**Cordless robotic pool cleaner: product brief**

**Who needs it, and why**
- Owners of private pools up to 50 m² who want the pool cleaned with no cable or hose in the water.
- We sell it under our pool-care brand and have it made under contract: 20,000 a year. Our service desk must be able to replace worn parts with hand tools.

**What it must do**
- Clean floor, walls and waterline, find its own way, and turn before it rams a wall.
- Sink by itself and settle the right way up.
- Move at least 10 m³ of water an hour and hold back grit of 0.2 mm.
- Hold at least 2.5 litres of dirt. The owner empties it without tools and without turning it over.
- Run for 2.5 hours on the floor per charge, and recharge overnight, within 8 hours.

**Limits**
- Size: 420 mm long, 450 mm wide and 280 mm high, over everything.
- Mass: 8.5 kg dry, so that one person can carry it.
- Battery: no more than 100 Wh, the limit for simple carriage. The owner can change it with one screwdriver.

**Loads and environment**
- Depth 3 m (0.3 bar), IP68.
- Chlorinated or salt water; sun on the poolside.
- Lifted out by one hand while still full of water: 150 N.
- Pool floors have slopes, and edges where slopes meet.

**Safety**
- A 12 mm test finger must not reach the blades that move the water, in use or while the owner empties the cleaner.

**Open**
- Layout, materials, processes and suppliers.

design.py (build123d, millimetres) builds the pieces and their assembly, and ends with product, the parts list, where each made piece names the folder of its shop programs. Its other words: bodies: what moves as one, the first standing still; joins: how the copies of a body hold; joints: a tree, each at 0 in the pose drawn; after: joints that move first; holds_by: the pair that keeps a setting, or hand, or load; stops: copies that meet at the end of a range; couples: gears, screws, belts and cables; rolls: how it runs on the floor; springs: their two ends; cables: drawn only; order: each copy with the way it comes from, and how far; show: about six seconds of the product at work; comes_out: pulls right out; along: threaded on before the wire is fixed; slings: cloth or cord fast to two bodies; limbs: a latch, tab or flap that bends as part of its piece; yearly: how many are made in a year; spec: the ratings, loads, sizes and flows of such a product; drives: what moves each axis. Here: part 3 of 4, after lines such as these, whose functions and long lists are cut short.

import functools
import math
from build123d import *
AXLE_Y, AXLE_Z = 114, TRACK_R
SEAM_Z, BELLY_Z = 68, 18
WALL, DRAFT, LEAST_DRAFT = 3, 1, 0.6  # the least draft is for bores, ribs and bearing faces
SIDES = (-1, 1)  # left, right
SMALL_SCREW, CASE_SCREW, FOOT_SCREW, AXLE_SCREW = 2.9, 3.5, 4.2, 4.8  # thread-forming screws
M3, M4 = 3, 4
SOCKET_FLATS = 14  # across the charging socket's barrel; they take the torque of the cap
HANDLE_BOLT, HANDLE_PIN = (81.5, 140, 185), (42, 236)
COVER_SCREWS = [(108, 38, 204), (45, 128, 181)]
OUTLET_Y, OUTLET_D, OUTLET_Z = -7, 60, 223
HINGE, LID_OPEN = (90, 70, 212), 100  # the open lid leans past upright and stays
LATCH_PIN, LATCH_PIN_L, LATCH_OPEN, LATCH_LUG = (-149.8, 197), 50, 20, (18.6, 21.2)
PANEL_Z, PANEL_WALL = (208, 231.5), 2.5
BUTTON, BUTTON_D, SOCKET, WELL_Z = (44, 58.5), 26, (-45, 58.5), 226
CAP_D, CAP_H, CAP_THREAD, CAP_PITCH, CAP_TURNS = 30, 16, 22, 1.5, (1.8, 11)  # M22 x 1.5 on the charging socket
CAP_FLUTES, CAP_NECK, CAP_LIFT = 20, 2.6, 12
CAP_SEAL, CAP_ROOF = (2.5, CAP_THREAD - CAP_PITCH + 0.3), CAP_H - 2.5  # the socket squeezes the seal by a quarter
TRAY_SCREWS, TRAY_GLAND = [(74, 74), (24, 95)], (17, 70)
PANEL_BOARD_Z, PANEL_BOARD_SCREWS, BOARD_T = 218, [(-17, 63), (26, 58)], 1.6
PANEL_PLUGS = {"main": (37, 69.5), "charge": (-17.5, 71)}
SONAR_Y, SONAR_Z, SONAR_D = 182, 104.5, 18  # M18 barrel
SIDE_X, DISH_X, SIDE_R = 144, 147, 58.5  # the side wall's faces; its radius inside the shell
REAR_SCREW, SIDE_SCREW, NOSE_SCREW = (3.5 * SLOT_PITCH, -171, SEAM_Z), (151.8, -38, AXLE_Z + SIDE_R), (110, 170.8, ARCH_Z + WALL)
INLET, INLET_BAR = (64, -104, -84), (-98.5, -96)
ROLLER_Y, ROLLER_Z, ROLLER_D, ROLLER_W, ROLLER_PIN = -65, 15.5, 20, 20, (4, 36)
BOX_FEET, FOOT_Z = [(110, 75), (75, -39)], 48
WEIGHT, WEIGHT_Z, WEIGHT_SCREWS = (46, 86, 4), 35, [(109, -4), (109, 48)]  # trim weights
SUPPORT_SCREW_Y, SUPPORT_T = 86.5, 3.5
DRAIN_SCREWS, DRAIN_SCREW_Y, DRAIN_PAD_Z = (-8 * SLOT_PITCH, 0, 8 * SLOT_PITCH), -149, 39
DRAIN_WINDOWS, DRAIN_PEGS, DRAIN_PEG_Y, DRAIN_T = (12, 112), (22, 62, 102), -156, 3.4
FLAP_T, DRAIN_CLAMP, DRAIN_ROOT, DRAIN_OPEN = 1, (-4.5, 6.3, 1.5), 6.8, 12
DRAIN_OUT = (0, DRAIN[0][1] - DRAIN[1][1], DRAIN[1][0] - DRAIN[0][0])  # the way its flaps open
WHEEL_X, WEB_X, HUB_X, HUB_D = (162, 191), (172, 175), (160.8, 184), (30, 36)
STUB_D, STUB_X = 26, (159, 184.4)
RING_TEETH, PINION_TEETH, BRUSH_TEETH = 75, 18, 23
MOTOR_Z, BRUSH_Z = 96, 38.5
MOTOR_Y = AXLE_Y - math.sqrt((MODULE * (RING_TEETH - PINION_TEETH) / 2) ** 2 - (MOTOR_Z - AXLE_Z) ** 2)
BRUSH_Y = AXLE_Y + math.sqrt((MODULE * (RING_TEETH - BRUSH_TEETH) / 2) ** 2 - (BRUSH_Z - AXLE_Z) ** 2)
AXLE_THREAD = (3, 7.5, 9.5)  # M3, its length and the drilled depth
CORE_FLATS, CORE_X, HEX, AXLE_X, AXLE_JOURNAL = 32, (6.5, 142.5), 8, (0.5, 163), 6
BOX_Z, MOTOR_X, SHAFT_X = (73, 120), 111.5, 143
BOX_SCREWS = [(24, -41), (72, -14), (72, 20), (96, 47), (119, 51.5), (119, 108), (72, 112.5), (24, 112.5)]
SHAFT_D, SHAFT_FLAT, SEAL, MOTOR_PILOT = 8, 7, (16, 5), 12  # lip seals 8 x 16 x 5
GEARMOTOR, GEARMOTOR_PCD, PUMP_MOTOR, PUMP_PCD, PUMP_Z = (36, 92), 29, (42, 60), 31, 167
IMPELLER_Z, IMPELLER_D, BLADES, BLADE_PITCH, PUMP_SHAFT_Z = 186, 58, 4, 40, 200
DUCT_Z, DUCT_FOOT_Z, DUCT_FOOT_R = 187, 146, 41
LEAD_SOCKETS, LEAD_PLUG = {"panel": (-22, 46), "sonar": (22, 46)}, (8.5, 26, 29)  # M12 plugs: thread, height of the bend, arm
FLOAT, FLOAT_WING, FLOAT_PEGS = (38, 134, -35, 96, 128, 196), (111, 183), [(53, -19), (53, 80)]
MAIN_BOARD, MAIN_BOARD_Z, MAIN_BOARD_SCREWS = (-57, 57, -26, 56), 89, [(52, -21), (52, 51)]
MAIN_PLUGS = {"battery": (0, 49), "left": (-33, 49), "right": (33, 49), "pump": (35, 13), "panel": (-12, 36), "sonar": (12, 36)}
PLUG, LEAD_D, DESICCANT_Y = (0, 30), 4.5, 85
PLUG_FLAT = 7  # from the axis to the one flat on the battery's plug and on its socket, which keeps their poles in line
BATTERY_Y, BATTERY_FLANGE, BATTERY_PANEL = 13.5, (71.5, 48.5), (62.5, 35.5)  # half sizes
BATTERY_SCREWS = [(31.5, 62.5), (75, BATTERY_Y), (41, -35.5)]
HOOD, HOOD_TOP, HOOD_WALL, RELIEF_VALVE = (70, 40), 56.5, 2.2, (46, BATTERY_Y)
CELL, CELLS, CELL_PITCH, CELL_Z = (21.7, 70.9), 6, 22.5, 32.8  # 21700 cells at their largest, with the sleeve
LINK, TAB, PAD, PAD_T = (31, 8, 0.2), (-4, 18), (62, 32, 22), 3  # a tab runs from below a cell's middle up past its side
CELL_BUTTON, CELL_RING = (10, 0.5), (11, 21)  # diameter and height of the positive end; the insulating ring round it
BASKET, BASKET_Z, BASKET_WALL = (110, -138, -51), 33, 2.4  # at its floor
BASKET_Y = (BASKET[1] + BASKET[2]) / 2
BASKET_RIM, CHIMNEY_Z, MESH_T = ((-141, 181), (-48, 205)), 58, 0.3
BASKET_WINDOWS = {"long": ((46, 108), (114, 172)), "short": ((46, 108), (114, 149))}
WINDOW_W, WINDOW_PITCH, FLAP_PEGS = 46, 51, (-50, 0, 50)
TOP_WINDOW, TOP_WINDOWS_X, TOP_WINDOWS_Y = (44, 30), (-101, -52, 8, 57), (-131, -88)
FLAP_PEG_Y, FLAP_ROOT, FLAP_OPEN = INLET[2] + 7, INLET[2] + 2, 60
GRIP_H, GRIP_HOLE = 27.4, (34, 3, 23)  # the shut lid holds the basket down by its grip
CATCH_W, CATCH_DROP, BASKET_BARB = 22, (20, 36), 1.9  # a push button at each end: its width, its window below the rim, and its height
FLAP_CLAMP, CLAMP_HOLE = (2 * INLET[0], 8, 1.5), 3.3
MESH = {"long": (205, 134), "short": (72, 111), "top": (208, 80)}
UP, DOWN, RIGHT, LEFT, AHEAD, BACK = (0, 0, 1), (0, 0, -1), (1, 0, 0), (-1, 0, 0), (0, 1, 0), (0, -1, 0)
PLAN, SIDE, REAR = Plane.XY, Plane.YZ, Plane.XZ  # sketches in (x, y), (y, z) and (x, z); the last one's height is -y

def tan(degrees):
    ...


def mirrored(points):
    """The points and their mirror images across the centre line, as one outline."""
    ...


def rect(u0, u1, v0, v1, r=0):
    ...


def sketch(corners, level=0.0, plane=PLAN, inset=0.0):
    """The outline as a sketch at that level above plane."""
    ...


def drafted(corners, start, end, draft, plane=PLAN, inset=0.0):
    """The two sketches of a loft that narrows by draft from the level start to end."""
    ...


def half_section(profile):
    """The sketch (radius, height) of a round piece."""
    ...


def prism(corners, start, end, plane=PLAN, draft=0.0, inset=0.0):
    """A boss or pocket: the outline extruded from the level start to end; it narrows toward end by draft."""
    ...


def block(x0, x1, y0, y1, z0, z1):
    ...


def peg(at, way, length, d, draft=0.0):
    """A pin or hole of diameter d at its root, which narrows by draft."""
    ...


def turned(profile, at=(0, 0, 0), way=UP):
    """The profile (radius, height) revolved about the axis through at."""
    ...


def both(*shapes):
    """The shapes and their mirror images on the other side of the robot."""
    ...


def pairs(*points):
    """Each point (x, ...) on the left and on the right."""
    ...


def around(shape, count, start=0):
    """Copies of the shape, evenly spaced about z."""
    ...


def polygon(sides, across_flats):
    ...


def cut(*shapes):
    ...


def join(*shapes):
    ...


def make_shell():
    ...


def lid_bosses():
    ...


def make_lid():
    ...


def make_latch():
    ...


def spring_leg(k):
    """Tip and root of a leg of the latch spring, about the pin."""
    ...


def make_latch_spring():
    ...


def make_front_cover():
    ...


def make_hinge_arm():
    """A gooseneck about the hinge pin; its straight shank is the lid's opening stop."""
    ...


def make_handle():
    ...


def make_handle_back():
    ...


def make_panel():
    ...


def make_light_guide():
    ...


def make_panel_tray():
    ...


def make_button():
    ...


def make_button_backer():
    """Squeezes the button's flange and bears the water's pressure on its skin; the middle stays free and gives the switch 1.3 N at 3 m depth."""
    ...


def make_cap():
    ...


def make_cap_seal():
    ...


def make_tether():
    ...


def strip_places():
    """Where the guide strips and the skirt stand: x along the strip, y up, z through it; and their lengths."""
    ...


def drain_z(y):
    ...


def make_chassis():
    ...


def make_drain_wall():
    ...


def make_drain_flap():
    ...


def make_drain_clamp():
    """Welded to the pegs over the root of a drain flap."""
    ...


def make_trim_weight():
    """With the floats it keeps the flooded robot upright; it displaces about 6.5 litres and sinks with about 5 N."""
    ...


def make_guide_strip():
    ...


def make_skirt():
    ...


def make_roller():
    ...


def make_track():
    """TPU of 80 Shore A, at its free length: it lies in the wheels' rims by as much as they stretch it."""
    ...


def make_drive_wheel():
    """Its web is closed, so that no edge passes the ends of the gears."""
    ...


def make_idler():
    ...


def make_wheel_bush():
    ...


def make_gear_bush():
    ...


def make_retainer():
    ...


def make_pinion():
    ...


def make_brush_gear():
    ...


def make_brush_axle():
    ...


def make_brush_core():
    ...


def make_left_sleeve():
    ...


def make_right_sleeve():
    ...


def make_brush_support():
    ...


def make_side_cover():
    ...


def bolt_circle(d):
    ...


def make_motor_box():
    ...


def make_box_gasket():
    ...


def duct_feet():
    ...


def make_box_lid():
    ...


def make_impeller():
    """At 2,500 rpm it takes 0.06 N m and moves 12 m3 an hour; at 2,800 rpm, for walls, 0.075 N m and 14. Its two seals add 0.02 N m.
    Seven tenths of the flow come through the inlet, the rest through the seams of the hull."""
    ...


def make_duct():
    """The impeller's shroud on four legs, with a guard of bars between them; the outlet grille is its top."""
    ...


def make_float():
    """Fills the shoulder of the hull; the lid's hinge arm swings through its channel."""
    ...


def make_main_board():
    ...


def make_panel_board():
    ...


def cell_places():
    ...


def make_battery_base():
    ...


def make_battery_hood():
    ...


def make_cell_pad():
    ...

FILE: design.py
def make_cell_link():
    length, w, t = LINK
    with BuildPart() as link:
        with BuildSketch():
            RectangleRounded(length, w, 1)
        extrude(amount=t)
    return link.part


def tab_outline():
    return rect(*TAB, -LINK[1] / 2, LINK[1] / 2, 1)


def make_cell_tab():
    """Welded to the free end of the first and the last cell; the lead is soldered to its tip."""
    with BuildPart() as tab:
        extrude(sketch(tab_outline()), LINK[2])
    return tab.part


def make_cell_ring():
    """Self-adhesive fish paper between a cell's shoulder and the link or tab on its positive end."""
    with BuildPart() as ring:
        with BuildSketch():
            Circle(CELL_RING[1] / 2)
            Circle(CELL_RING[0] / 2, mode=Mode.SUBTRACT)
        extrude(amount=CELL_BUTTON[1])
    return ring.part


# ---------------------------------------------------------------- basket
def basket_outline():
    x, y0, y1 = BASKET
    return rect(-x, x, y0, y1, 7)


def rim_z(y):
    (y0, z0), (y1, z1) = BASKET_RIM
    return z0 + (y - y0) * (z1 - z0) / (y1 - y0)


def rim_slab(under, over):
    """What lies between two levels parallel to the basket's sloping rim."""
    return prism([(-170, rim_z(-170) - under), (-20, rim_z(-20) - under), (-20, rim_z(-20) + over), (-170, rim_z(-170) + over)], -150, 150, SIDE)


def basket_body(inset=0.0):
    return prism(basket_outline(), BASKET_Z + inset, 225, draft=-DRAFT, inset=inset - inset * tan(DRAFT))


def wall_kind(side):
    return "short" if side[0] else "long"


def basket_windows(side, reach=6):
    """The windows in the rear (BACK), front (AHEAD), LEFT or RIGHT wall, reaching out from just inside it."""
    x, y0, y1 = BASKET
    if side[0]:
        spans, plane, start, end = [(y0 + 10, BASKET_Y - 2.5), (BASKET_Y + 2.5, y1 - 10)], SIDE, side[0] * (x - 3), side[0] * (x + reach)
    else:
        wall = y1 if side[1] > 0 else y0
        spans = [(u - WINDOW_W / 2, u + WINDOW_W / 2) for u in ((k - 1.5) * WINDOW_PITCH for k in range(4))]
        plane, start, end = REAR, 3 * side[1] - wall, -reach * side[1] - wall
    return [prism(rect(a, b, *levels, 4), start, end, plane) for a, b in spans for levels in BASKET_WINDOWS[wall_kind(side)]]


def basket_catches(reach=6):
    """The windows for the lid's two push buttons; a fingertip goes in."""
    z, w = rim_z(BASKET_Y), CATCH_W / 2 + 0.5
    return both(block(BASKET[0] - 3, BASKET[0] + reach, BASKET_Y - w, BASKET_Y + w, z - CATCH_DROP[1], z - CATCH_DROP[0]))


def on_basket_wall(side):
    """Where a mesh lies in a wall, flush with its inner face."""
    (x, y0, y1), ((low, _), (_, high)) = BASKET, BASKET_WINDOWS[wall_kind(side)]
    z = (low + high) / 2
    reach = (x if side[0] else (y1 - y0) / 2) - BASKET_WALL + (z - BASKET_Z) * tan(DRAFT)
    return Plane((side[0] * reach, BASKET_Y + side[1] * reach, z), x_dir=(side[1], -side[0], 0), z_dir=(side[0], side[1], -tan(DRAFT))).location


def in_basket_lid():
    """Where the mesh lies in the lid, flush with its underside."""
    return Plane((0, BASKET_Y, rim_z(BASKET_Y)), x_dir=RIGHT, z_dir=(0, rim_z(0) - rim_z(1), 1)).location


def wall_meshes():
    return [on_basket_wall(side) * mesh_panel(wall_kind(side)) for side in (BACK, AHEAD, LEFT, RIGHT)]


def lid_mesh():
    return in_basket_lid() * mesh_panel("top")


def chimney():
    return prism(rect(-INLET[0], INLET[0], *INLET[1:], 3), BASKET_Z, CHIMNEY_Z, draft=DRAFT, inset=-2.7)


def make_basket():
    inlet = rect(-INLET[0], INLET[0], *INLET[1:], 3)
    with BuildPart() as basket:
        add(basket_body() & rim_slab(200, 0))
        cut(basket_body(BASKET_WALL))
        join(prism(inlet, BASKET_Z + 1, CHIMNEY_Z, draft=DRAFT, inset=-2.7 - BASKET_WALL))
        join(*(prism(rect(x - 1.2, x + 1.2, INLET[2] + 3, FLAP_PEG_Y + 4), BASKET_Z + 1, CHIMNEY_Z, draft=LEAST_DRAFT) for x in FLAP_PEGS))
        join(*(peg((x, FLAP_PEG_Y, BASKET_Z + 1), UP, CHIMNEY_Z - BASKET_Z + 3, 3.8, LEAST_DRAFT) for x in FLAP_PEGS))
        cut(chimney(), *basket_catches(), *(w for side in (BACK, AHEAD, LEFT, RIGHT) for w in basket_windows(side)))
        # a bar over the inlet's own carries the middle of the shut flap, which sags about 1 mm under a basket full of water
        join(prism(rect(-INLET[0] - 4, INLET[0] + 4, *INLET_BAR), CHIMNEY_Z, CHIMNEY_Z - 10, draft=DRAFT))
        cut(*wall_meshes())
    return basket.part


def lid_windows():
    return [prism(rect(x, x + TOP_WINDOW[0], y, y + TOP_WINDOW[1], 4), 170, 225) for x in TOP_WINDOWS_X for y in TOP_WINDOWS_Y]


def grip_hole(reach=5):
    """The hole for the fingers, reaching out to the rear."""
    (half, low, high), y = GRIP_HOLE, BASKET_Y
    return prism(rect(-half, half, rim_z(y) + low, rim_z(y) + high, 4), -y - 2, reach - y, REAR)


def make_basket_lid():
    """Pressed in by 1.5 mm with about 7 N, either button lets its end of the lid lift, and the other end then slips out."""
    x, y, (catch, sill), w = BASKET[0], BASKET_Y, CATCH_DROP, CATCH_W / 2
    z, grown = rim_z(y), (rim_z(y) - BASKET_Z) * tan(DRAFT)
    at = lambda out, drop: (x + grown - BASKET_WALL - 0.4 - drop * tan(DRAFT) + out, z - drop)  # from 0.4 inside the wall
    hook = [at(-2.4, -4), at(0, -4), at(0, catch + 0.2), at(BASKET_BARB, catch + 0.2), at(BASKET_BARB, catch + 8), at(-0.2, sill + 1), at(-1.25, sill + 1)]
    grip = mirrored([(x - 2, z), (x - 3, z + 6), (52, z + 10, 6), (42, z + GRIP_H, 8)])
    with BuildPart() as lid:
        add(prism(basket_outline(), 170, 225, inset=-grown) & rim_slab(0, 2.2))
        tongue = prism(basket_outline(), 170, 225, inset=BASKET_WALL + 0.7 - grown)
        tongue = tongue.cut(prism(basket_outline(), 170, 225, inset=BASKET_WALL + 2.3 - grown))
        join((tongue & rim_slab(2.8, 1)).cut(block(-150, 150, y - w - 1.5, y + w + 1.5, 150, 230)))
        join(*both(prism(hook, -y - w, -y + w, REAR) & rim_slab(50, 1.5)))
        join(prism(grip, -y - 1.6, -y + 1.6, REAR)
             & prism([(y - 1.6, z + 0.6), (y + 1.6, z + 0.6), (y + 1.3, z + GRIP_H), (y - 1.3, z + GRIP_H)], -x, x, SIDE))
        cut(*lid_windows(), grip_hole(), lid_mesh())
    return lid.part


def mesh_outline(kind):
    w, h = MESH[kind]
    return rect(-w / 2, w / 2, -h / 2, h / 2, 3)


def mesh_panel(kind):
    return prism(mesh_outline(kind), 0, MESH_T)


def mesh(kind):
    """Woven polyester of 180 micrometres; it stands in the mould, and the frame is moulded through its margins."""
    with BuildPart() as panel:
        extrude(sketch(mesh_outline(kind)), MESH_T)
    return panel.part


def make_long_mesh():
    return mesh("long")


def make_short_mesh():
    return mesh("short")


def make_top_mesh():
    return mesh("top")


def inlet_flap_outline():
    return rect(-INLET[0] - 5, INLET[0] + 5, INLET[1] - 5, FLAP_PEG_Y + 5, 4)


def make_inlet_flap():
    with BuildPart() as flap:
        extrude(sketch(inlet_flap_outline(), CHIMNEY_Z), FLAP_T)
        with Locations(*((x, FLAP_PEG_Y, CHIMNEY_Z) for x in FLAP_PEGS)):
            Hole(1.5)
    return flap.part


def make_flap_clamp():
    """Welded to the pegs over the root of the inlet flap."""
    length, w, t = FLAP_CLAMP
    with BuildPart() as clamp:
        with BuildSketch():
            RectangleRounded(length, w, 2)
        extrude(amount=t)
        with Locations(*((x, 0) for x in FLAP_PEGS)):
            Hole(CLAMP_HOLE / 2)
    return clamp.part


# ---------------------------------------------------------------- bought parts
def pan_screw(d, length, head, height, point=0.0):
    """A pan-head screw with a cross recess; point: the length of a thread-forming tip."""
    tip = [(0.1 * d, -length), (d / 2, point - length)] if point else [(0.38 * d, -length), (d / 2, 0.12 * d - length)]
    with BuildPart() as screw:
        revolve(half_section([(0, -length), *tip, (d / 2, 0), (head / 2, 0), (head / 2, 0.5 * height), (0.32 * head, height), (0, height)]))
        for plane in (REAR, SIDE):
            extrude(sketch(mirrored([(0.08 * head, 0.35 * height), (0.26 * head, height)]), -0.06 * head, plane), 0.12 * head, mode=Mode.SUBTRACT)
    return screw.part


def make_small_screw():
    return pan_screw(SMALL_SCREW, 9.5, 5.5, 2.4, 2.3)


def make_case_screw():
    return pan_screw(CASE_SCREW, 13, 6.6, 2.9, 2.8)


def make_foot_screw():
    return pan_screw(FOOT_SCREW, 16, 8, 3.5, 3.4)


def make_axle_screw():
    return pan_screw(AXLE_SCREW, 16, 9.1, 4, 3.8)


def make_shaft_screw():
    return pan_screw(M3, 8, 5.6, 2.4)


def make_motor_screw():
    return pan_screw(M3, 10, 5.6, 2.4)


def make_battery_screw():
    return pan_screw(M4, 8, 8, 3.1)


def make_handle_bolt():
    with BuildPart() as bolt:
        revolve(half_section([(0, -12), (2, -12), (2, 0), (3.5, 0), (3.5, 4), (0, 4)]))
        extrude(sketch(polygon(6, 3), 4), -2.5, mode=Mode.SUBTRACT)
    return bolt.part


def nut(d, across_flats, height):
    with BuildPart() as part:
        with BuildSketch():
            RegularPolygon(across_flats / 2, 6, major_radius=False)
        extrude(amount=height)
        Hole(d / 2)
    return part.part


def make_handle_nut():
    with BuildPart() as locknut:
        extrude(sketch(polygon(6, 7)), 3.2)
        revolve(half_section([(0, 3.2), (3.3, 3.2), (2.8, 5), (0, 5)]))
        Hole(M4 / 2)
    return locknut.part


def make_gland_nut():
    return nut(12, 18, 5)


def make_socket_nut():
    return nut(16, 19, 4)


def make_connector_nut():
    return nut(16, 19, 3)


def make_sonar_nut():
    return nut(SONAR_D, 22, 4)


def revolved(profile):
    with BuildPart() as part:
        revolve(half_section(profile))
    return part.part


def make_insert():
    return revolved(rect(2, 2.5, -6, 0))


def pin(d, length):
    return revolved([(0, 0), (0.4 * d, 0), (d / 2, 0.1 * d), (d / 2, length - 0.1 * d), (0.4 * d, length), (0, length)])


def make_hinge_pin():
    return pin(4, 12)


def make_roller_pin():
    return pin(*ROLLER_PIN)


def make_latch_pin():
    return pin(3, LATCH_PIN_L)


def make_shaft_seal():
    (d, w), r = SEAL, SHAFT_D / 2
    return revolved([(r + 0.5, 0), (d / 2, 0), (d / 2, w), (d / 2 - 1.2, w), (d / 2 - 1.2, 1.2), (r + 1.4, 1.2), (r + 1.4, w - 0.6), (r + 0.5, w - 0.6),
                     (r, w - 1.6), (r, w - 2.2), (r + 0.5, 1.2)])


def motor_case(size, face, circle):
    """A round motor behind its face, with a rear cap for its Hall sensors; pilot, shaft and four M3 holes are ordered to these sizes."""
    d, length = size
    with BuildPart() as case:
        revolve(half_section([(0, face - length), (d / 2 - 2, face - length), (d / 2 - 2, face - length + 7), (d / 2, face - length + 7),
                              (d / 2, face - 1.5), (d / 2 - 1.5, face), (MOTOR_PILOT / 2, face), (MOTOR_PILOT / 2, face + 4),
                              (SHAFT_D / 2 + 0.03, face + 4), (SHAFT_D / 2 + 0.03, face - 25), (0, face - 25)]))
        cut(*(peg((u, v, face), DOWN, 9, 3) for u, v in bolt_circle(circle)))
    return case.part


def motor_shaft(face, end):
    with BuildPart() as shaft:
        revolve(half_section(rect(0, SHAFT_D / 2, face - 24.9, end)))
        cut(block(SHAFT_FLAT - SHAFT_D / 2, SHAFT_D, -SHAFT_D, SHAFT_D, end - 14.5, end), peg((0, 0, end), DOWN, 8, M3))
    return shaft.part


def make_gearmotor():
    return motor_case(GEARMOTOR, MOTOR_X, GEARMOTOR_PCD)


def make_gearmotor_shaft():
    return motor_shaft(MOTOR_X, SHAFT_X)


def make_pump_motor():
    return motor_case(PUMP_MOTOR, PUMP_Z, PUMP_PCD)


def make_pump_shaft():
    return motor_shaft(PUMP_Z, PUMP_SHAFT_Z)


def make_gland():
    with BuildPart() as gland:
        revolve(half_section([(0, -7), (6, -7), (6, 0), (7.5, 0), (7.5, 1), (6.2, 1), (6.2, 6), (7.2, 6), (7.2, 16), (4.7, 21), (0, 21)]))
        extrude([sketch(polygon(6, 15), z) for z in (1, 7)], 4)
        Hole(LEAD_D / 2 + 0.05)
    return gland.part


def make_lead_socket():
    return revolved([(0, -19), (3.5, -19), (3.5, -15), (8, -15), (8, 0), (10, 0), (10, 4), (6, 4), (6, -5), (4.2, -5), (4.2, 3.5), (0, 3.5)])


def make_lead_plug():
    reach, bend, arm = LEAD_PLUG
    with BuildPart() as elbow:
        revolve(half_section([(0, reach), (4.35, reach), (4.35, 0), (6, 0), (6, reach), (10, reach), (10, 14), (9.5, 14), (9.5, bend + 9.5, 4),
                              (0, bend + 9.5)]))
        join(turned([(0, 0), (9, 0), (9, arm - 10), (8.5, arm - 10), (8.5, arm, 2), (0, arm)], (0, 0, bend), AHEAD))
    return elbow.part


def make_sonar():
    return revolved([(0, -17), (SONAR_D / 2, -17), (SONAR_D / 2, 0), (10.5, 0), (10.3, 1), (0, 1)])


def make_charge_socket():
    r = CAP_THREAD / 2
    with BuildPart() as socket:
        revolve(half_section([(0, -11), (8, -11), (8, 0), (14, 0), (14, 2), (r, 2), (r, 10.5), (r - 1.1, 10.5), (r - 1.1, 13.6), (7.5, 13.6),
                              (7.5, 4), (0, 4)]))
        join(*(peg((3.5 * s, 0, 4), UP, 7, 2) for s in SIDES), block(-1, 1, 6, 8, 4, 13))  # two pins and a key
        cut(*around(block(-10, 10, SOCKET_FLATS / 2, 10, -11, 0), 2))
    return socket.part


def make_battery_plug():
    with BuildPart() as connector:
        revolve(half_section([(0, -8), (8, -8), (8, 0), (11, 0), (11, 2), (7, 2), (7, 12.5), (6, 13.5), (0, 13.5)]))
        cut(block(-10, 10, PLUG_FLAT, 10, -8, 0))
    return connector.part


def make_battery_socket():
    with BuildPart() as socket:
        revolve(half_section([(0, -9), (8, -9), (8, 0), (12, 0), (12, 2), (9.5, 2), (9.5, 12), (7.6, 12), (7, 11), (7, 3), (0, 3)]))
        cut(block(-10, 10, PLUG_FLAT, 10, -9, 0))
    return socket.part


def make_cell():
    (d, length), (button, step) = CELL, CELL_BUTTON
    end = length / 2
    return revolved([(0, -end), (d / 2, -end), (d / 2, end - step), (button / 2, end - step), (button / 2, end), (0, end)])


def make_relief_valve():
    with BuildPart() as valve:
        revolve(half_section([(3, -7.5), (6, -7.5), (6, 0), (7.5, 0), (7.5, 6, 1), (0, 6), (0, -1), (3, -1)]))
        extrude(sketch(polygon(6, 17), 1), 3)
    return valve.part


def make_protection_board():
    with BuildPart() as board:
        extrude(sketch(rect(-32, 32, -11, 11, 1)), BOARD_T)
        extrude([sketch(rect(u - 4, u + 4, -6, 6), BOARD_T) for u in (-22, -11, 0, 18)], 2.2)
    return board.part


def make_desiccant():
    with BuildPart() as bag:
        loft(drafted(rect(-15, 15, -14, 14, 4), 0, 10, 12), ruled=True)
    return bag.part


# ---------------------------------------------------------------- places
def on(point, way=UP):
    """A bought part seated at point with its head, or its z, toward way."""
    return Plane(point, z_dir=way).location


def across(side, y=0, z=AXLE_Z, turn=90):
    """A piece of the running gear on that side, its axis through y, z; turn is the heading of its x, from forward toward up."""
    return Plane((0, y, z), x_dir=(0, side, 0), z_dir=(side, 0, 0)).location * Rot(0, 0, turn if side > 0 else 180 - turn)


def upright(side, y=0):
    return across(side, y, turn=90 - 90 * side)


def in_mesh(y, z, count):
    """The heading of a tooth of the gear at y, z that meshes with the wheel's ring."""
    toward = math.degrees(math.atan2(z - AXLE_Z, y - AXLE_Y))
    return toward + (90 - toward) * RING_TEETH / count


def at_motor(side):
    return across(side, MOTOR_Y, MOTOR_Z, in_mesh(MOTOR_Y, MOTOR_Z, PINION_TEETH))

def at_brush(side):
    return across(side, BRUSH_Y, BRUSH_Z, in_mesh(BRUSH_Y, BRUSH_Z, BRUSH_TEETH) - 10 * 360 / BRUSH_TEETH)


def under_drain(side):
    """The drain wall's underside at the middle peg of that side."""
    return Plane((side * sum(DRAIN_WINDOWS) / 2, DRAIN_PEG_Y, drain_z(DRAIN_PEG_Y) - DRAIN_T), x_dir=LEFT, z_dir=DRAIN_OUT).location


def on_cell_ends(x, end):
    """On the cells' front (1) or rear (-1) ends."""
    return Plane((x, BATTERY_Y + end * CELL[1] / 2, CELL_Z), x_dir=RIGHT, z_dir=(0, end, 0)).location


SOCKET_NUTS = [((*SOCKET, WELL_Z - PANEL_WALL), DOWN), ((*PLUG, BOX_Z[0] + WALL), UP), ((*PLUG, HOOD_TOP - HOOD_WALL), DOWN)]
AXLES = [(s, y) for y in (AXLE_Y, -AXLE_Y) for s in SIDES]
LID_TOP = BOX_Z[1] + WALL
CAP_Z, CELL_TOP = WELL_Z + 2, CELL_Z + CELL[0] / 2
SEALS, LEAD_PLUG_Z = (4.5, 4.5 + SEAL[1]), LID_TOP + 4 - LEAD_PLUG[0]

if __name__ == "__main__":
    track, side_cover, drive_wheel, idler = make_track(), make_side_cover(), make_drive_wheel(), make_idler()
    wheel_bush, retainer, pinion, brush_gear = make_wheel_bush(), make_retainer(), make_pinion(), make_brush_gear()
    gear_bush, brush_axle, brush_core, hinge_arm = make_gear_bush(), make_brush_axle(), make_brush_core(), make_hinge_arm()
    guide_strip, drain_flap, foam_float, cell_link = make_guide_strip(), make_drain_flap(), make_float(), make_cell_link()
    long_mesh, short_mesh, trim_weight, gearmotor = make_long_mesh(), make_short_mesh(), make_trim_weight(), make_gearmotor()
    gearmotor_shaft, shaft_seal, cell, small_screw = make_gearmotor_shaft(), make_shaft_seal(), make_cell(), make_small_screw()
    case_screw, foot_screw, axle_screw, shaft_screw = make_case_screw(), make_foot_screw(), make_axle_screw(), make_shaft_screw()
    motor_screw, battery_screw, insert, handle_bolt = make_motor_screw(), make_battery_screw(), make_insert(), make_handle_bolt()
    handle_nut, hinge_pin, lead_socket, lead_plug = make_handle_nut(), make_hinge_pin(), make_lead_socket(), make_lead_plug()
    socket_nut, connector_nut, drain_clamp = make_socket_nut(), make_connector_nut(), make_drain_clamp()
    cell_tab, cell_ring, gland_nut = make_cell_tab(), make_cell_ring(), make_gland_nut()
    assembly = Compound(children=[
        Location() * make_chassis(),  # Chassis-1
        Location() * make_shell(),  # Shell-1
        Location() * make_front_cover(),  # Front cover-1
        Location() * make_lid(),  # Lid-1
        Location() * make_latch(),  # Latch-1
        Pos(0, *LATCH_PIN) * make_latch_spring(),  # Latch spring-1
        on((-LATCH_PIN_L / 2, *LATCH_PIN), RIGHT) * make_latch_pin(),  # Latch pin-1
        *[Pos(p) * hinge_arm for p in pairs(HINGE)],  # Hinge arm
        *[on((x - 6, y, z), RIGHT) * hinge_pin for x, y, z in pairs(HINGE)],  # Hinge pin
        *[on((x, y, z - 3), DOWN) * case_screw for x, y, z in lid_bosses()],  # Arm screw
        *[on((x, y, z - 2.5), DOWN) * case_screw for x, y, z in pairs(*COVER_SCREWS)],  # Cover screw
        *[on((x, y, z - WALL), DOWN) * case_screw for x, y, z in pairs(REAR_SCREW, SIDE_SCREW, NOSE_SCREW)],  # Shell screw
        Location() * make_handle(),  # Handle-1
        Location() * make_handle_back(),  # Handle back-1
        *[on((x, y, z - 3), DOWN) * handle_bolt for x, y, z in pairs(HANDLE_BOLT)],  # Handle bolt
        *[Pos(x, y, z + 3) * Rot(0, 0, 30) * handle_nut for x, y, z in pairs(HANDLE_BOLT)],  # Handle nut
        on((0, SONAR_Y + 0.12, SONAR_Z), AHEAD) * make_sonar(),  # Sonar-1
        on((0, SONAR_Y - WALL - 0.46, SONAR_Z), BACK) * make_sonar_nut(),  # Sonar nut-1
        Location() * make_panel(),  # Panel-1
        Location() * make_light_guide(),  # Light guide-1
        Location() * make_panel_tray(),  # Panel tray-1
        Pos(*BUTTON, PANEL_Z[1] - PANEL_WALL) * make_button(),  # Button-1
        Pos(*BUTTON, PANEL_Z[1] - PANEL_WALL) * make_button_backer(),  # Button backer-1
        Pos(0, 0, PANEL_BOARD_Z) * make_panel_board(),  # Panel board-1
        *[on((*p, PANEL_BOARD_Z), DOWN) * small_screw for p in PANEL_BOARD_SCREWS],  # Panel board screw
        *[on((*p, PANEL_Z[0] - PANEL_WALL), DOWN) * small_screw for p in pairs(*TRAY_SCREWS)],  # Tray screw
        Pos(*SOCKET, WELL_Z) * make_charge_socket(),  # Charge socket-1
        Pos(*SOCKET, CAP_Z) * make_cap(),  # Cap-1
        Pos(*SOCKET, CAP_Z + CAP_ROOF - CAP_SEAL[0]) * make_cap_seal(),  # Cap seal-1
        Pos(*SOCKET, CAP_Z + CAP_H) * make_tether(),  # Tether-1
        *[on(p, way) * socket_nut for p, way in SOCKET_NUTS],  # Socket nut
        on((*TRAY_GLAND, PANEL_Z[0] - PANEL_WALL), DOWN) * make_gland(),  # Gland-1
        Pos(*TRAY_GLAND, PANEL_Z[0]) * gland_nut,  # Gland nut-1
        Pos(*LEAD_SOCKETS["panel"], LID_TOP) * lead_socket,  # Panel socket-1
        Pos(*LEAD_SOCKETS["sonar"], LID_TOP) * lead_socket,  # Sonar socket-1
        *[on((*p, BOX_Z[1]), DOWN) * connector_nut for p in LEAD_SOCKETS.values()],  # Connector nut
        Pos(*LEAD_SOCKETS["panel"], LEAD_PLUG_Z) * lead_plug,  # Panel plug-1
        Pos(*LEAD_SOCKETS["sonar"], LEAD_PLUG_Z) * lead_plug,  # Sonar plug-1
        *[upright(s) * track for s in SIDES],  # Track
        *[upright(s) * side_cover for s in SIDES],  # Side cover
        *[upright(s, AXLE_Y) * drive_wheel for s in SIDES],  # Drive wheel
        *[upright(s, -AXLE_Y) * idler for s in SIDES],  # Idler
        *[upright(s, y) * wheel_bush for s, y in AXLES],  # Wheel bush
        *[upright(s, y) * retainer for s, y in AXLES],  # Retainer
        *[upright(s, y) * Pos(0, 0, STUB_X[1] + 2.5) * axle_screw for s, y in AXLES],  # Axle screw
        *[at_motor(s) * pinion for s in SIDES],  # Pinion
        *[at_brush(s) * brush_gear for s in SIDES],  # Brush gear
        *[across(s, y, z, -90) * gear_bush for y, z in ((MOTOR_Y, MOTOR_Z), (BRUSH_Y, BRUSH_Z)) for s in SIDES],  # Gear bush
        *[at_brush(s) * brush_axle for s in SIDES],  # Brush axle
        *[at_brush(s) * brush_core for s in SIDES],  # Brush core
        at_brush(-1) * make_left_sleeve(),  # Left sleeve-1
        at_brush(1) * make_right_sleeve(),  # Right sleeve-1
        Location() * make_brush_support(),  # Brush support-1
        on((0, SUPPORT_SCREW_Y, BELLY_Z - WALL), DOWN) * case_screw,  # Support screw-1
        *[place(s) * Pos(0, 0, x) * shaft_screw for place, x in ((at_motor, SHAFT_X + 3), (at_brush, AXLE_X[1] + 2.5)) for s in SIDES],  # Shaft screw
        Pos(0, OUTLET_Y, PUMP_SHAFT_Z + 3) * shaft_screw,  # Shaft screw-5
        *[place.location * guide_strip for place, _ in strip_places()[:2]],  # Guide strip
        strip_places()[2][0].location * make_skirt(),  # Skirt-1
        on((0, ROLLER_Y, ROLLER_Z), RIGHT) * make_roller(),  # Roller-1
        on((-ROLLER_PIN[1] / 2, ROLLER_Y, ROLLER_Z), RIGHT) * make_roller_pin(),  # Roller pin-1
        Location() * make_drain_wall(),  # Drain wall-1
        *[under_drain(s) * drain_flap for s in SIDES],  # Drain flap
        *[under_drain(s) * Pos(0, 0, FLAP_T) * drain_clamp for s in SIDES],  # Drain clamp
        *[Pos(x, DRAIN_SCREW_Y, DRAIN_PAD_Z + 2.2) * small_screw for x in DRAIN_SCREWS],  # Drain screw
        Location() * make_motor_box(),  # Motor box-1
        Location() * make_box_gasket(),  # Box gasket-1
        Location() * make_box_lid(),  # Box lid-1
        *[Pos(*p, LID_TOP) * case_screw for p in pairs(*BOX_SCREWS)],  # Box screw
        *[on((*p, FOOT_Z - WALL), DOWN) * foot_screw for p in pairs(*BOX_FEET)],  # Foot screw
        *[Pos(s * WEIGHT_SCREWS[0][0], (WEIGHT_SCREWS[0][1] + WEIGHT_SCREWS[1][1]) / 2, WEIGHT_Z) * trim_weight for s in SIDES],  # Trim weight
        *[Pos(*p, WEIGHT_Z + WEIGHT[2]) * foot_screw for p in pairs(*WEIGHT_SCREWS)],  # Weight screw
        *[across(s, MOTOR_Y, MOTOR_Z) * gearmotor for s in SIDES],  # Gearmotor
        *[at_motor(s) * gearmotor_shaft for s in SIDES],  # Gearmotor shaft
        Pos(0, OUTLET_Y) * make_pump_motor(),  # Pump motor-1
        Pos(0, OUTLET_Y) * make_pump_shaft(),  # Pump shaft-1
        *[at_motor(s) * Pos(0, 0, MOTOR_X + x) * shaft_seal for x in SEALS for s in SIDES],  # Shaft seal
        *[Pos(0, OUTLET_Y, PUMP_Z + z) * shaft_seal for z in SEALS],  # Shaft seal
        *[across(s, MOTOR_Y, MOTOR_Z) * Pos(*p, MOTOR_X + 4.2) * motor_screw for s in SIDES for p in bolt_circle(GEARMOTOR_PCD)],  # Motor screw
        *[Pos(u, OUTLET_Y + v, PUMP_Z + WALL) * motor_screw for u, v in bolt_circle(PUMP_PCD)],  # Motor screw
        Pos(0, OUTLET_Y) * make_impeller(),  # Impeller-1
        Pos(0, OUTLET_Y) * make_duct(),  # Duct-1
        *[Pos(*p, DUCT_FOOT_Z + WALL) * case_screw for p in duct_feet()],  # Duct screw
        *[Pos(s * FLOAT_PEGS[0][0], (FLOAT[2] + FLOAT[3]) / 2, FLOAT[4]) * Rot(0, 0, 90 - 90 * s) * foam_float for s in SIDES],  # Float
        Pos(0, 0, MAIN_BOARD_Z) * make_main_board(),  # Main board-1
        *[Pos(*p, MAIN_BOARD_Z + BOARD_T) * small_screw for p in pairs(*MAIN_BOARD_SCREWS)],  # Main board screw
        Pos(0, DESICCANT_Y, BOX_Z[0] + WALL) * make_desiccant(),  # Desiccant-1
        on((*PLUG, BOX_Z[0]), DOWN) * make_battery_socket(),  # Battery socket-1
        Location() * make_battery_base(),  # Battery base-1
        Location() * make_battery_hood(),  # Battery hood-1
        Pos(*PLUG, HOOD_TOP) * make_battery_plug(),  # Battery plug-1
        Pos(*RELIEF_VALVE, HOOD_TOP) * make_relief_valve(),  # Relief valve-1
        on((*RELIEF_VALVE, HOOD_TOP - HOOD_WALL), DOWN) * gland_nut,  # Gland nut-2
        *[on((x, BATTERY_Y, CELL_Z), BACK if k % 2 else AHEAD) * cell for k, x in enumerate(cell_places())],  # Cell
        *[on_cell_ends(x + CELL_PITCH / 2, (-1) ** k) * cell_link for k, x in enumerate(cell_places()[:-1])],  # Cell link
        *[on_cell_ends(s * cell_places()[-1], -1) * Rot(0, 0, 90) * cell_tab for s in SIDES],  # Cell tab
        *[on_cell_ends(x, (-1) ** k) * Pos(0, 0, -CELL_BUTTON[1]) * cell_ring for k, x in enumerate(cell_places())],  # Cell ring
        Pos(0, BATTERY_Y, CELL_TOP) * make_cell_pad(),  # Cell pad-1
        Pos(0, BATTERY_Y - 9, CELL_TOP + PAD_T) * make_protection_board(),  # Protection board-1
        *[on((*p, BELLY_Z + WALL), DOWN) * insert for p in pairs(*BATTERY_SCREWS)],  # Insert
        *[on((*p, BELLY_Z), DOWN) * battery_screw for p in pairs(*BATTERY_SCREWS)],  # Battery screw
        Location() * make_basket(),  # Basket-1
        Location() * make_basket_lid(),  # Basket lid-1
        *[on_basket_wall(side) * long_mesh for side in (BACK, AHEAD)],  # Long mesh
        *[on_basket_wall(side) * short_mesh for side in (LEFT, RIGHT)],  # Short mesh
        in_basket_lid() * make_top_mesh(),  # Top mesh-1
        Location() * make_inlet_flap(),  # Inlet flap-1
        Pos(0, FLAP_PEG_Y, CHIMNEY_Z + FLAP_T) * make_flap_clamp(),  # Flap clamp-1
    ])


# ---------------------------------------------------------------- the product
def copies(name, *numbers):
    """copies("Pin", 3) is Pin-1 to Pin-3; copies("Pin", 2, 3) is Pin-2 and Pin-3."""
    return [f"{name}-{k}" for k in range(numbers[0] if len(numbers) > 1 else 1, numbers[-1] + 1)]


def put(names, way=None, travel=30, **more):
    return {"put": [names] if isinstance(names, str) else names, **({"from": list(way), "travel": travel} if way else {}), **more}


def group(name, *steps):
    return {"group": name, "steps": list(steps)}


def thread(male, d, pitch, start, end, at=(0, 0)):
    return {"male": male, "d": d, "pitch": pitch, "from": [*at, start], "to": [*at, end]}


def made(material, finish, *names, **more):
    return {name: {"folder": name.lower().replace(" ", "_"), "material": material, "finish": finish, **more} for name in names}


def stainless(standard, *names, **more):
    return {name: {"bought": standard, "material": "stainless steel 316", "finish": "stainless steel", **more} for name in names}


def unit(name, finish, material, grams, *threads):
    return {"bought": name, "finish": finish, "material": material, "grams": grams, **({"threads": list(threads)} if threads else {})}


GRAPHITE, CHARCOAL, BLACK, GREY, NATURAL = "#33373c plastic", "#3e4044 plastic", "#161718 plastic", "#b4b8ba plastic", "#e8e6df plastic"
GEARMOTOR_NAME = "brushless planetary gear motor 36 mm, 22 V 10 W, 51:1, 125 rpm, 0.5 N m, Hall sensors, stainless shaft"
PUMP_NAME = "brushless pump motor 42 mm, 22 V 32 W, 2800 rpm, 0.11 N m, two ball bearings, Hall sensors, stainless shaft"
HANDS = (("left", -1, 1), ("right", 1, 2))  # name, side, copy
HANGING = (0, 0.66, 0.75)  # the pull on the handle once the robot hangs from it
CONNECTORS = (("Panel", 8), ("Sonar", 4))  # name, pins
WHEEL_RATIO, BRUSH_RATIO = RING_TEETH / PINION_TEETH, RING_TEETH / BRUSH_TEETH


def outward(side):
    return (side, 0, 0)


def spring_tip(k):
    return list(spring_leg(k)[0] + Vector(0, *LATCH_PIN))


def hinge(name, on_body, moves, at, axis=RIGHT, **more):
    return {"name": name, "type": "hinge", "on": on_body, "moves": moves, "at": list(at), "axis": list(axis), **more}


def lead(d, finish, *points, side=1):
    """A cable through (point, heading) pairs; side -1 gives its mirror image."""
    return {"d": d, "finish": finish, "through": [["frame", [side * x, y, z], [side * u, v, w]] for (x, y, z), (u, v, w) in points]}


def plug(name, height=7):
    """Where a lead enters its plug on the main board."""
    return (*MAIN_PLUGS[name], MAIN_BOARD_Z + BOARD_T + height), DOWN


def from_box(name):
    """Where a lead leaves its angled plug on the motor box."""
    (x, y), (_, bend, arm) = LEAD_SOCKETS[name], LEAD_PLUG
    return (x, y + arm, LEAD_PLUG_Z + bend), AHEAD


def cell_lead(x):
    """From a link at the cells' rear end, or the tip of the last cell's tab, to the protection board."""
    y, z = BATTERY_Y - CELL[1] / 2 - 1, CELL_TOP + PAD_T + 2.4
    start = [((x, y, z), LEFT), ((x - 12, y, z), LEFT)] if x == cell_places()[-1] else [((x, y, CELL_Z), UP), ((x, y, z - 6), UP), ((x - 6, y + 1, z), LEFT)]
    return [*start, ((min(x, 32) / 3, y + 9, z), AHEAD), ((min(x, 32) / 3, BATTERY_Y - 17, z), AHEAD)]


def balance_lead(x):
    """From a link at the cells' front end to the protection board."""
    y, z = BATTERY_Y + CELL[1] / 2 + 1, CELL_TOP + PAD_T + 2.1
    way = (math.copysign(1, 12 - x), 0, 0)
    return [((x, y, CELL_Z), UP), ((x, y, z - 4), UP), ((x + 4 * way[0], y - 1, z), way), ((12.4, y - 7, z + (x < 12)), BACK),
            ((12.4, BATTERY_Y + 1, z), BACK)]


RED, WIRE, JACKET = "#c0281e plastic", "#202020 plastic", "black rubber"
product = {
    "name": "Cordless tracked pool cleaner",
    "yearly": 20000,
    "pieces": {
        **made("PC-ABS", CHARCOAL, "Chassis", "Drain wall", "Drain clamp"),
        **made("ASA", GRAPHITE, "Shell", "Front cover", "Lid", "Latch", "Handle", "Handle back", "Side cover", "Duct"),
        **made("PC", "#202226 plastic", "Panel", "Panel tray"),
        **made("PC", "clear", "Light guide", "Button backer"),
        **made("PBT-GF30", BLACK, "Motor box", "Box lid"),
        **made("PC-ABS V0", BLACK, "Battery base", "Battery hood"),
        **made("acetal (POM)", GREY, "Drive wheel", "Idler", "Retainer"),
        **made("acetal (POM)", NATURAL, "Wheel bush", "Pinion", "Brush gear"),  # acetal keeps its size under water
        **made("acetal (POM)", GRAPHITE, "Brush support", "Roller", "Hinge arm"),
        **made("acetal (POM)", GRAPHITE, "Cap", threads=[thread(False, CAP_THREAD, CAP_PITCH, *CAP_TURNS)]),
        **made("HDPE", NATURAL, "Gear bush"),
        **made("PP-GF30", BLACK, "Impeller"),
        **made("PP", CHARCOAL, "Basket", "Basket lid", "Flap clamp"),
        **made("fabric", "#f0f0ec plastic", "Long mesh", "Short mesh", "Top mesh"),  # woven polyester
        **made("PVC", GREY, "Brush core"),
        **made("TPU", GREY, "Track"),
        **made("TPE", "#c6c9cb plastic", "Left sleeve", "Right sleeve"),
        **made("TPE", BLACK, "Guide strip", "Skirt"),
        **made("TPE", GRAPHITE, "Tether"),
        **made("silicone", "#9ad62b plastic", "Button"),
        **made("silicone", "#55585c plastic", "Box gasket", "Cap seal", "Inlet flap", "Drain flap"),
        **made("foam", "#e9e9e4 plastic", "Float", "Cell pad"),  # closed-cell, rigid in the floats and soft in the pad
        **made("stainless steel 316", "stainless steel", "Brush axle", threads=[thread(False, 3, 0.5, AXLE_X[1], AXLE_X[1] - AXLE_THREAD[1])]),
        **made("stainless spring steel 301", "stainless steel", "Latch spring", flexible=True),
        **made("stainless steel 316", "stainless steel", "Trim weight"),
        **made("steel DC01", "nickel", "Cell link", "Cell tab"),  # nickel-plated, for spot welding and soldering
        **made("card", "#4f6b57 paint", "Cell ring"),  # fish paper
        **made("FR4", "green", "Main board", "Panel board"),
        **stainless("TAPPING 2.9x9.5", "Panel board screw", "Tray screw", "Drain screw", "Main board screw"),
        **stainless("TAPPING 3.5x13", "Arm screw", "Cover screw", "Shell screw", "Support screw", "Box screw", "Duct screw"),
        **stainless("TAPPING 4.2x16", "Foot screw", "Weight screw"),
        **stainless("TAPPING 4.8x16", "Axle screw"),
        **stainless("pan head screw M3 x 8, A4, with a thread-locking patch", "Shaft screw", threads=[thread(True, 3, 0.5, 0, -8)]),
        **stainless("sealing screw M3 x 10, A4, pan head with an O-ring under it", "Motor screw", threads=[thread(True, 3, 0.5, 0, -10)]),
        **stainless("ISO7045 M4x8", "Battery screw"),
        **stainless("ISO4762 M4x12", "Handle bolt"),
        **stainless("ISO10511 M4", "Handle nut"),
        **stainless("knurled hinge pin for plastics 4 x 12, A4", "Hinge pin"),
        **stainless("ISO2338 4x36", "Roller pin"),
        **stainless("knurled hinge pin for plastics 3 x 50, A4", "Latch pin"),
        **stainless("INSERT M4x6", "Insert"),
        "Gearmotor": unit(GEARMOTOR_NAME, "steel", "steel", 410, *(thread(False, 3, 0.5, MOTOR_X, MOTOR_X - 9, p) for p in bolt_circle(GEARMOTOR_PCD))),
        "Gearmotor shaft": unit(GEARMOTOR_NAME, "stainless steel", "stainless steel 316", 21, thread(False, 3, 0.5, SHAFT_X, SHAFT_X - 8)),
        "Pump motor": unit(PUMP_NAME, "steel", "steel", 430, *(thread(False, 3, 0.5, PUMP_Z, PUMP_Z - 9, p) for p in bolt_circle(PUMP_PCD))),
        "Pump shaft": unit(PUMP_NAME, "stainless steel", "stainless steel 316", 22, thread(False, 3, 0.5, PUMP_SHAFT_Z, PUMP_SHAFT_Z - 8)),
        "Shaft seal": unit("rotary shaft seal 8 x 16 x 5, FKM, stainless spring, packed with waterproof grease", "black rubber", "rubber FKM", 1.5),
        "Gland": unit("nylon gland M12 x 1.5 for a 4.5 mm lead, IP68, with sealing ring", BLACK, "PA6", 4, thread(True, 12, 1.5, 0, -7)),
        "Relief valve": unit("pressure relief vent plug M12 x 1.5, opens outward at 0.3 bar, IP68, with sealing ring", BLACK, "PA6", 3,
                             thread(True, 12, 1.5, 0, -7.5)),
        "Gland nut": unit("locknut M12 x 1.5, nylon", BLACK, "PA6", 1, thread(False, 12, 1.5, 0, 5)),
        **{f"{name} socket": unit(f"circular connector M12 A, {pins} pins, panel, front mount, stainless, IP68, with panel seal", "stainless steel",
                                  "stainless steel 316", 21,
                                  thread(True, 16, 1.5, 0, -15), thread(False, 12, 1, 4, -5)) for name, pins in CONNECTORS},
        **{f"{name} plug": unit(f"circular cable plug M12 A, {pins} pins, angled, stainless ring, IP68", BLACK, "PA6", 23,
                                thread(True, 12, 1, 0, LEAD_PLUG[0]))
           for name, pins in CONNECTORS},
        "Connector nut": unit("locknut M16 x 1.5, 19 across flats", "nickel", "brass", 3, thread(False, 16, 1.5, 0, 3)),
        "Socket nut": unit("locknut M16 x 1, nylon", BLACK, "PA6", 1, thread(False, 16, 1, 0, 4)),
        "Sonar nut": unit("locknut M18 x 1, nylon", BLACK, "PA6", 1, thread(False, SONAR_D, 1, 0, 4)),
        "Sonar": unit("underwater ultrasonic range sensor M18, 5 V, potted, IP68", "#1c3148 plastic", "PVC", 14, thread(True, SONAR_D, 1, 0, -17)),
        "Charge socket": unit("keyed 2-pin charging socket 30 V 3 A, IP68, with flats and panel seal", BLACK, "PA6", 9,
                              thread(True, 16, 1, 0, -11), thread(True, CAP_THREAD, CAP_PITCH, 2, 10.5)),
        "Battery plug": unit("floating blind-mate power plug 30 V 10 A, sprung contacts, IP68, with one flat and panel seal", BLACK, "PA6", 8,
                             thread(True, 16, 1, 0, -8)),
        "Battery socket": unit("blind-mate power socket 30 V 10 A, IP68, with one flat and panel seal", BLACK, "PA6", 9,
                               thread(True, 16, 1, 0, -9)),
        "Cell": unit("lithium-ion cell 21700, 3.7 V 4500 mAh", "#3f7fbf plastic", "steel", 69),
        "Protection board": unit("6S lithium protection board 10 A with balancing, fuse and thermistor", "green", "FR4", 12),
        "Desiccant": unit("silica gel bag 5 g, self-adhesive", "white", "card", 5),
    },
    "bodies": {
        "frame": ["Chassis-1"],
        **{f"{hand} wheel": [f"Drive wheel-{k}", f"Wheel bush-{k}"] for hand, s, k in HANDS},
        **{f"{hand} idler": [f"Idler-{k}", f"Wheel bush-{k + 2}"] for hand, s, k in HANDS},
        **{f"{hand} pinion": [f"Pinion-{k}", f"Gearmotor shaft-{k}", f"Shaft screw-{k}"] for hand, s, k in HANDS},
        **{f"{hand} brush": [f"Brush axle-{k}", f"Brush gear-{k}", f"Brush core-{k}", f"{hand.title()} sleeve-1", f"Shaft screw-{k + 2}"]
           for hand, s, k in HANDS},
        "impeller": ["Impeller-1", "Pump shaft-1", "Shaft screw-5"],
        "roller": ["Roller-1"],
        "lid": ["Lid-1", *copies("Hinge arm", 2), *copies("Arm screw", 8), "Latch pin-1", "Latch spring-1"],
        "latch": ["Latch-1"],
        "cap": ["Cap-1", "Cap seal-1"],
        "basket": ["Basket-1", "Basket lid-1", *copies("Long mesh", 2), *copies("Short mesh", 2), "Top mesh-1", "Inlet flap-1", "Flap clamp-1"],
    },
    "joins": [
        ["Handle back-1", "Handle-1", "weld"], ["Panel tray-1", "Panel-1", "weld"], ["Light guide-1", "Panel-1", "weld"],
        ["Battery hood-1", "Battery base-1", "weld"],
        ["Button-1", "Panel-1", "snap"], ["Button backer-1", "Panel-1", "weld"], ["Cap seal-1", "Cap-1", "press"],
        ["Cell pad-1", "Cell-3", "glue"], ["Desiccant-1", "Motor box-1", "glue"], ["Protection board-1", "Cell pad-1", "glue"],
        ["Latch pin-1", "Lid-1", "press"], ["Roller pin-1", "Chassis-1", "snap"], ["Tether-1", "Front cover-1", "snap"],
        ["Basket lid-1", "Basket-1", "snap"], ["Inlet flap-1", "Basket-1", "press"], ["Flap clamp-1", "Basket-1", "weld"],
        ["Top mesh-1", "Basket lid-1", "overmould"],
        *([name, "Basket-1", "overmould"] for name in copies("Long mesh", 2) + copies("Short mesh", 2)),
        *([name, "Front cover-1", "press"] for name in copies("Hinge pin", 2)),
        *([name, "Chassis-1", "press"] for name in copies("Gear bush", 4) + copies("Insert", 6)),
        *([name, "Chassis-1", "snap"] for name in copies("Side cover", 2) + copies("Guide strip", 2) + ["Skirt-1"]),
        *([name, "Drain wall-1", "press"] for name in copies("Drain flap", 2)),
        *([name, "Drain wall-1", "weld"] for name in copies("Drain clamp", 2)),
        *([name, "Box lid-1", "press"] for name in copies("Float", 2) + copies("Shaft seal", 5, 6)),
        *([name, "Motor box-1", "press"] for name in copies("Shaft seal", 4)),
        *([bush_name, wheel_name, "press"] for bush_name, wheel_name in zip(copies("Wheel bush", 4), copies("Drive wheel", 2) + copies("Idler", 2))),
        *([f"{hand.title()} sleeve-1", f"Brush core-{k}", "press"] for hand, s, k in HANDS),
        *([f"Cell ring-{k}", f"Cell-{k}", "glue"] for k in range(1, CELLS + 1)),
        ["Cell tab-1", "Cell-1", "weld"], ["Cell tab-2", f"Cell-{CELLS}", "weld"],
        *([f"Cell link-{k}", f"Cell-{k + n}", "weld"] for k in range(1, CELLS) for n in (0, 1)),
    ],
    "joints": [
        *(hinge(f"{hand} track", "frame", f"{hand} wheel", (s * WEB_X[1], AXLE_Y, AXLE_Z), LEFT) for hand, s, k in HANDS),
        *(hinge(f"{hand} idler", "frame", f"{hand} idler", (s * WEB_X[1], -AXLE_Y, AXLE_Z), LEFT) for hand, s, k in HANDS),
        *(hinge(f"{hand} pinion", "frame", f"{hand} pinion", (s * DISH_X, MOTOR_Y, MOTOR_Z), LEFT) for hand, s, k in HANDS),
        *(hinge(f"{hand} brush", "frame", f"{hand} brush", (s * DISH_X / 2, BRUSH_Y, BRUSH_Z), LEFT) for hand, s, k in HANDS),
        hinge("pump", "frame", "impeller", (0, OUTLET_Y, PUMP_Z), DOWN),
        hinge("roller", "frame", "roller", (0, ROLLER_Y, ROLLER_Z), LEFT),
        hinge("lid", "frame", "lid", (0, *HINGE[1:]), LEFT, range=[0, LID_OPEN], after={"latch": LATCH_OPEN}, holds_by="hand"),
        hinge("latch", "lid", "latch", (0, *LATCH_PIN), LEFT, range=[0, LATCH_OPEN]),
        {"name": "basket", "type": "slide", "on": "frame", "moves": "basket", "at": [0, BASKET_Y, BASKET_Z], "axis": list(UP), "range": [0, 200],
         "after": {"latch": LATCH_OPEN, "lid": LID_OPEN}, "comes_out": True, "holds_by": "hand"},
        {"name": "cap", "type": "screw", "on": "frame", "moves": "cap", "at": [*SOCKET, CAP_Z], "axis": list(UP), "pitch": CAP_PITCH,
         "range": [0, 360 * CAP_LIFT / CAP_PITCH], "comes_out": True, "holds_by": ["Cap seal-1", "Charge socket-1"]},
    ],
    "stops": [
        {"joint": "lid", "at": 0, "between": ["Lid-1", "Shell-1"]}, {"joint": "lid", "at": LID_OPEN, "between": ["Hinge arm-1", "Front cover-1"]},
        {"joint": "latch", "at": 0, "between": ["Latch-1", "Lid-1"]}, {"joint": "latch", "at": LATCH_OPEN, "between": ["Latch-1", "Lid-1"]},
        {"joint": "basket", "at": 0, "between": ["Basket-1", "Chassis-1"]},
    ],
    "couples": [
        *({"follows": f"{hand} pinion", "drive": f"{hand} track", "ratio": WHEEL_RATIO, "between": [f"Pinion-{k}", f"Drive wheel-{k}"]}
          for hand, s, k in HANDS),
        *({"follows": f"{hand} brush", "drive": f"{hand} track", "ratio": BRUSH_RATIO, "between": [f"Brush gear-{k}", f"Drive wheel-{k}"]}
          for hand, s, k in HANDS),
        *({"follows": f"{hand} idler", "drive": f"{hand} track", "between": [f"Idler-{k}", f"Drive wheel-{k}"], "belt": f"Track-{k}"}
          for hand, s, k in HANDS),
    ],
    "drives": [
        *({"joint": f"{hand} track", "by": [f"Gearmotor-{k}", f"Gearmotor shaft-{k}"], "rated": 1.8, "peak": 4, "speed": 180} for hand, s, k in HANDS),
        {"joint": "pump", "by": ["Pump motor-1", "Pump shaft-1"], "rated": 0.11, "peak": 0.16, "speed": 2800 * 6},
    ],
    "rolls": {"along": list(AHEAD), "wheels": [[f"{hand} track", f"Drive wheel-{k}"] for hand, s, k in HANDS]},
    "limbs": [
        {"name": "inlet flap", "of": "Inlet flap-1", "at": [0, FLAP_ROOT, CHIMNEY_Z + FLAP_T], "axis": list(LEFT), "range": [0, FLAP_OPEN],
         "box": [[-INLET[0] - 6, INLET[1] - 6, CHIMNEY_Z - 1], [INLET[0] + 6, FLAP_ROOT, CHIMNEY_Z + FLAP_T + 1]]},
        *({"name": f"{hand} drain flap", "of": f"Drain flap-{k}", "at": list((under_drain(s) * Pos(0, DRAIN_ROOT, FLAP_T)).position),
           "axis": list(LEFT), "range": [0, DRAIN_OPEN], "box": [[-60, DRAIN_ROOT, -1], [60, 30, FLAP_T + 1]]} for hand, s, k in HANDS),
    ],
    "slings": [["Tether-1", "frame", "cap"]],
    "springs": [{"copy": "Latch spring-1", "from": ["lid", spring_tip(0)], "to": ["latch", spring_tip(1)]}],

    # Supply rails
    #   22.2 V, 5 A peak: six cells, protection board, battery plug and socket, twin wire, 8 A fuse and load switch on the main board
    #   5 V, 0.4 A: step-down converter on the main board, for the Hall sensors, the sonar and the 3.3 V regulator
    #   3.3 V, 0.3 A: regulator on the main board, for the controller, the gyroscope and the panel board
    #   25.5 V, 1 A: charging socket, panel board, panel lead, 2 A fuse and a diode, which leaves the pack its 25.2 V, ahead of the load switch
    # Each gearmotor (0.5 A rated, 1.2 A peak) and the pump (1.7 A rated, 2.5 A peak) has a three-phase driver and an eight-core lead, with its Hall sensors.
    # The sonar has a serial input and a four-core lead, the panel a six-core one; each ends in an M12 plug on the box.
    # The button closes the load switch, and the controller then holds it. Pressed again, it resets the three drivers; held, or at the end of a
    # cycle, the controller lets go and every rail is dead. There are no brakes.
    # On the floor the pump takes 25 W (0.08 N m with its seals, 2,500 rpm), each track with its brush 5.5 W (0.9 N m) and the boards 1.5 W:
    # 37.5 W, which 95 of the pack's 99.9 Wh give for 2.5 hours. Walls take about 50 W.
    "cables": [
        *(lead(1.6, colour, *cell_lead(cell_places()[-1]), side=s) for s, colour in zip(SIDES, (WIRE, RED))),
        *(lead(0.9, WIRE, *way, side=s) for s in SIDES for way in (cell_lead(CELL_PITCH), balance_lead(2 * CELL_PITCH))),
        lead(0.9, WIRE, *balance_lead(0)),
        # the positive pole lies on the left in the battery's plug, in its socket and on the main board
        *(lead(1.6, colour, ((3, BATTERY_Y + 1, 49), AHEAD), ((3, PLUG[1] - 8, 47.6), AHEAD), ((3, PLUG[1], 47.7), AHEAD), side=s)
          for s, colour in zip(SIDES, (RED, WIRE))),
        *(lead(2, colour, ((2, PLUG[1], 83), AHEAD), ((2, 56, 84), AHEAD), ((2, 64, 92), UP), ((2, 64, 101), UP), ((2, 56.5, 108.5), BACK),
               ((2, 49, 101), DOWN), side=s)
          for s, colour in zip(SIDES, (RED, WIRE))),
        *(lead(3, JACKET, ((MOTOR_X - GEARMOTOR[1], 71, 95), LEFT), ((9.5, 61, 98), (0, -1, 0.5)), ((22, 57.5, 106), RIGHT), plug("right"), side=s)
          for s in SIDES),
        lead(3, JACKET, ((PUMP_MOTOR[0] / 2 - 2, OUTLET_Y, 110.5), RIGHT), ((42, -17, 111), RIGHT), ((53, -6, 111), AHEAD), ((45, 7, 109), (-1, 0.7, 0)),
             plug("pump")),
        *(lead(2.2, JACKET, ((*LEAD_SOCKETS["sonar"], LID_TOP - 20), (1, -0.8, 0)), ((44, 39, 109), RIGHT), ((53, 31, 111), BACK), ((44, 22, 111), LEFT),
               ((20, 23, 104), (-1, 0.4, -0.3)), ((MAIN_PLUGS["sonar"][0], 32, 99.5), (0, 1, -0.3)), side=s) for s in SIDES),
        # both leads lie in a loop in the nose, so that the shell lifts 150 mm before their plugs are undone
        lead(LEAD_D, JACKET, from_box("sonar"), ((30, 108, 141), (0.7, 1, -0.2)), ((60, 122, 130), (1, 0.3, -0.4)), ((78, 140, 115), (0, 1, -0.6)),
             ((58, 154, SONAR_Z), LEFT), ((16, 138, SONAR_Z), LEFT), ((0, 154, SONAR_Z), AHEAD), ((0, SONAR_Y - 17, SONAR_Z), AHEAD)),
        lead(LEAD_D, JACKET, from_box("panel"), ((-24, 115, 142), (-0.2, 1, 0)), ((-44, 137, 143), LEFT), ((-63, 120, 149), BACK),
             ((-42, 104, 156), RIGHT),
             ((-3, 90, 160), (1, -0.8, 0.1)), ((*TRAY_GLAND, PANEL_Z[0] - PANEL_WALL - 21), UP), ((*TRAY_GLAND, PANEL_Z[0] + 4), UP)),
        lead(2.2, WIRE, ((*TRAY_GLAND, PANEL_Z[0] + 4), UP), ((TRAY_GLAND[0] + 10, TRAY_GLAND[1], 222.5), RIGHT), ((*PANEL_PLUGS["main"], 222.5), RIGHT)),
        *(lead(1.2, colour, ((SOCKET[0], SOCKET[1] + s, 214.3), RIGHT), ((PANEL_PLUGS["charge"][0] - 3, PANEL_PLUGS["charge"][1] + s * 0.6, 216), RIGHT))
          for s, colour in zip(SIDES, (WIRE, RED))),
    ],
    "order": [
        group("box lid", put("Box lid-1"), put("Shaft seal-5", UP), put("Shaft seal-6", UP), put(["Panel socket-1", "Sonar socket-1"], UP),
              put(copies("Connector nut", 2), DOWN),
              put(["Pump motor-1", "Pump shaft-1"], DOWN, 100), put(copies("Motor screw", 9, 12), UP)),
        group("box", put("Motor box-1"),
              *(put(f"Shaft seal-{k + n}", outward(s)) for n in (0, 2) for hand, s, k in HANDS),
              *(put([f"Gearmotor-{k}", f"Gearmotor shaft-{k}"], path=[[-s * 33, 0, 0], [0, 0, 70]]) for hand, s, k in HANDS),
              *(put(copies("Motor screw", 4 * k - 3, 4 * k), outward(s)) for hand, s, k in HANDS),
              put("Battery socket-1", DOWN), put("Socket nut-2", UP, 60), put("Desiccant-1", UP, 60), put("Main board-1", UP, 50),
              put(copies("Main board screw", 4), UP, 50),
              put("Box gasket-1", UP), put("@box lid", UP), put(copies("Box screw", 16), UP),
              put("Impeller-1", UP), put("Shaft screw-5", UP), put("Duct-1", UP, 60), put(copies("Duct screw", 4), UP, 80)),
        group("drain", put("Drain wall-1"), put(copies("Drain flap", 2), DOWN), put(copies("Drain clamp", 2), DOWN)),
        group("roller", put("Roller-1"), put("Roller pin-1", RIGHT, 40)),
        # the meshes are laid in the moulds first, and each frame is moulded onto them from the cavity's side
        group("basket lid", put("Top mesh-1"), put("Basket lid-1", UP, 50)),
        group("basket", put(copies("Long mesh", 2) + copies("Short mesh", 2)), put("Basket-1", DOWN, 180),
              put("Inlet flap-1", UP, 170), put("Flap clamp-1", UP, 170), put("@basket lid", UP, 50)),
        group("handle", put("Handle-1"), put(copies("Handle nut", 2), BACK), put("Handle back-1", BACK)),
        group("tray", put("Panel tray-1"), put("Gland-1", DOWN), put("Gland nut-1", UP)),
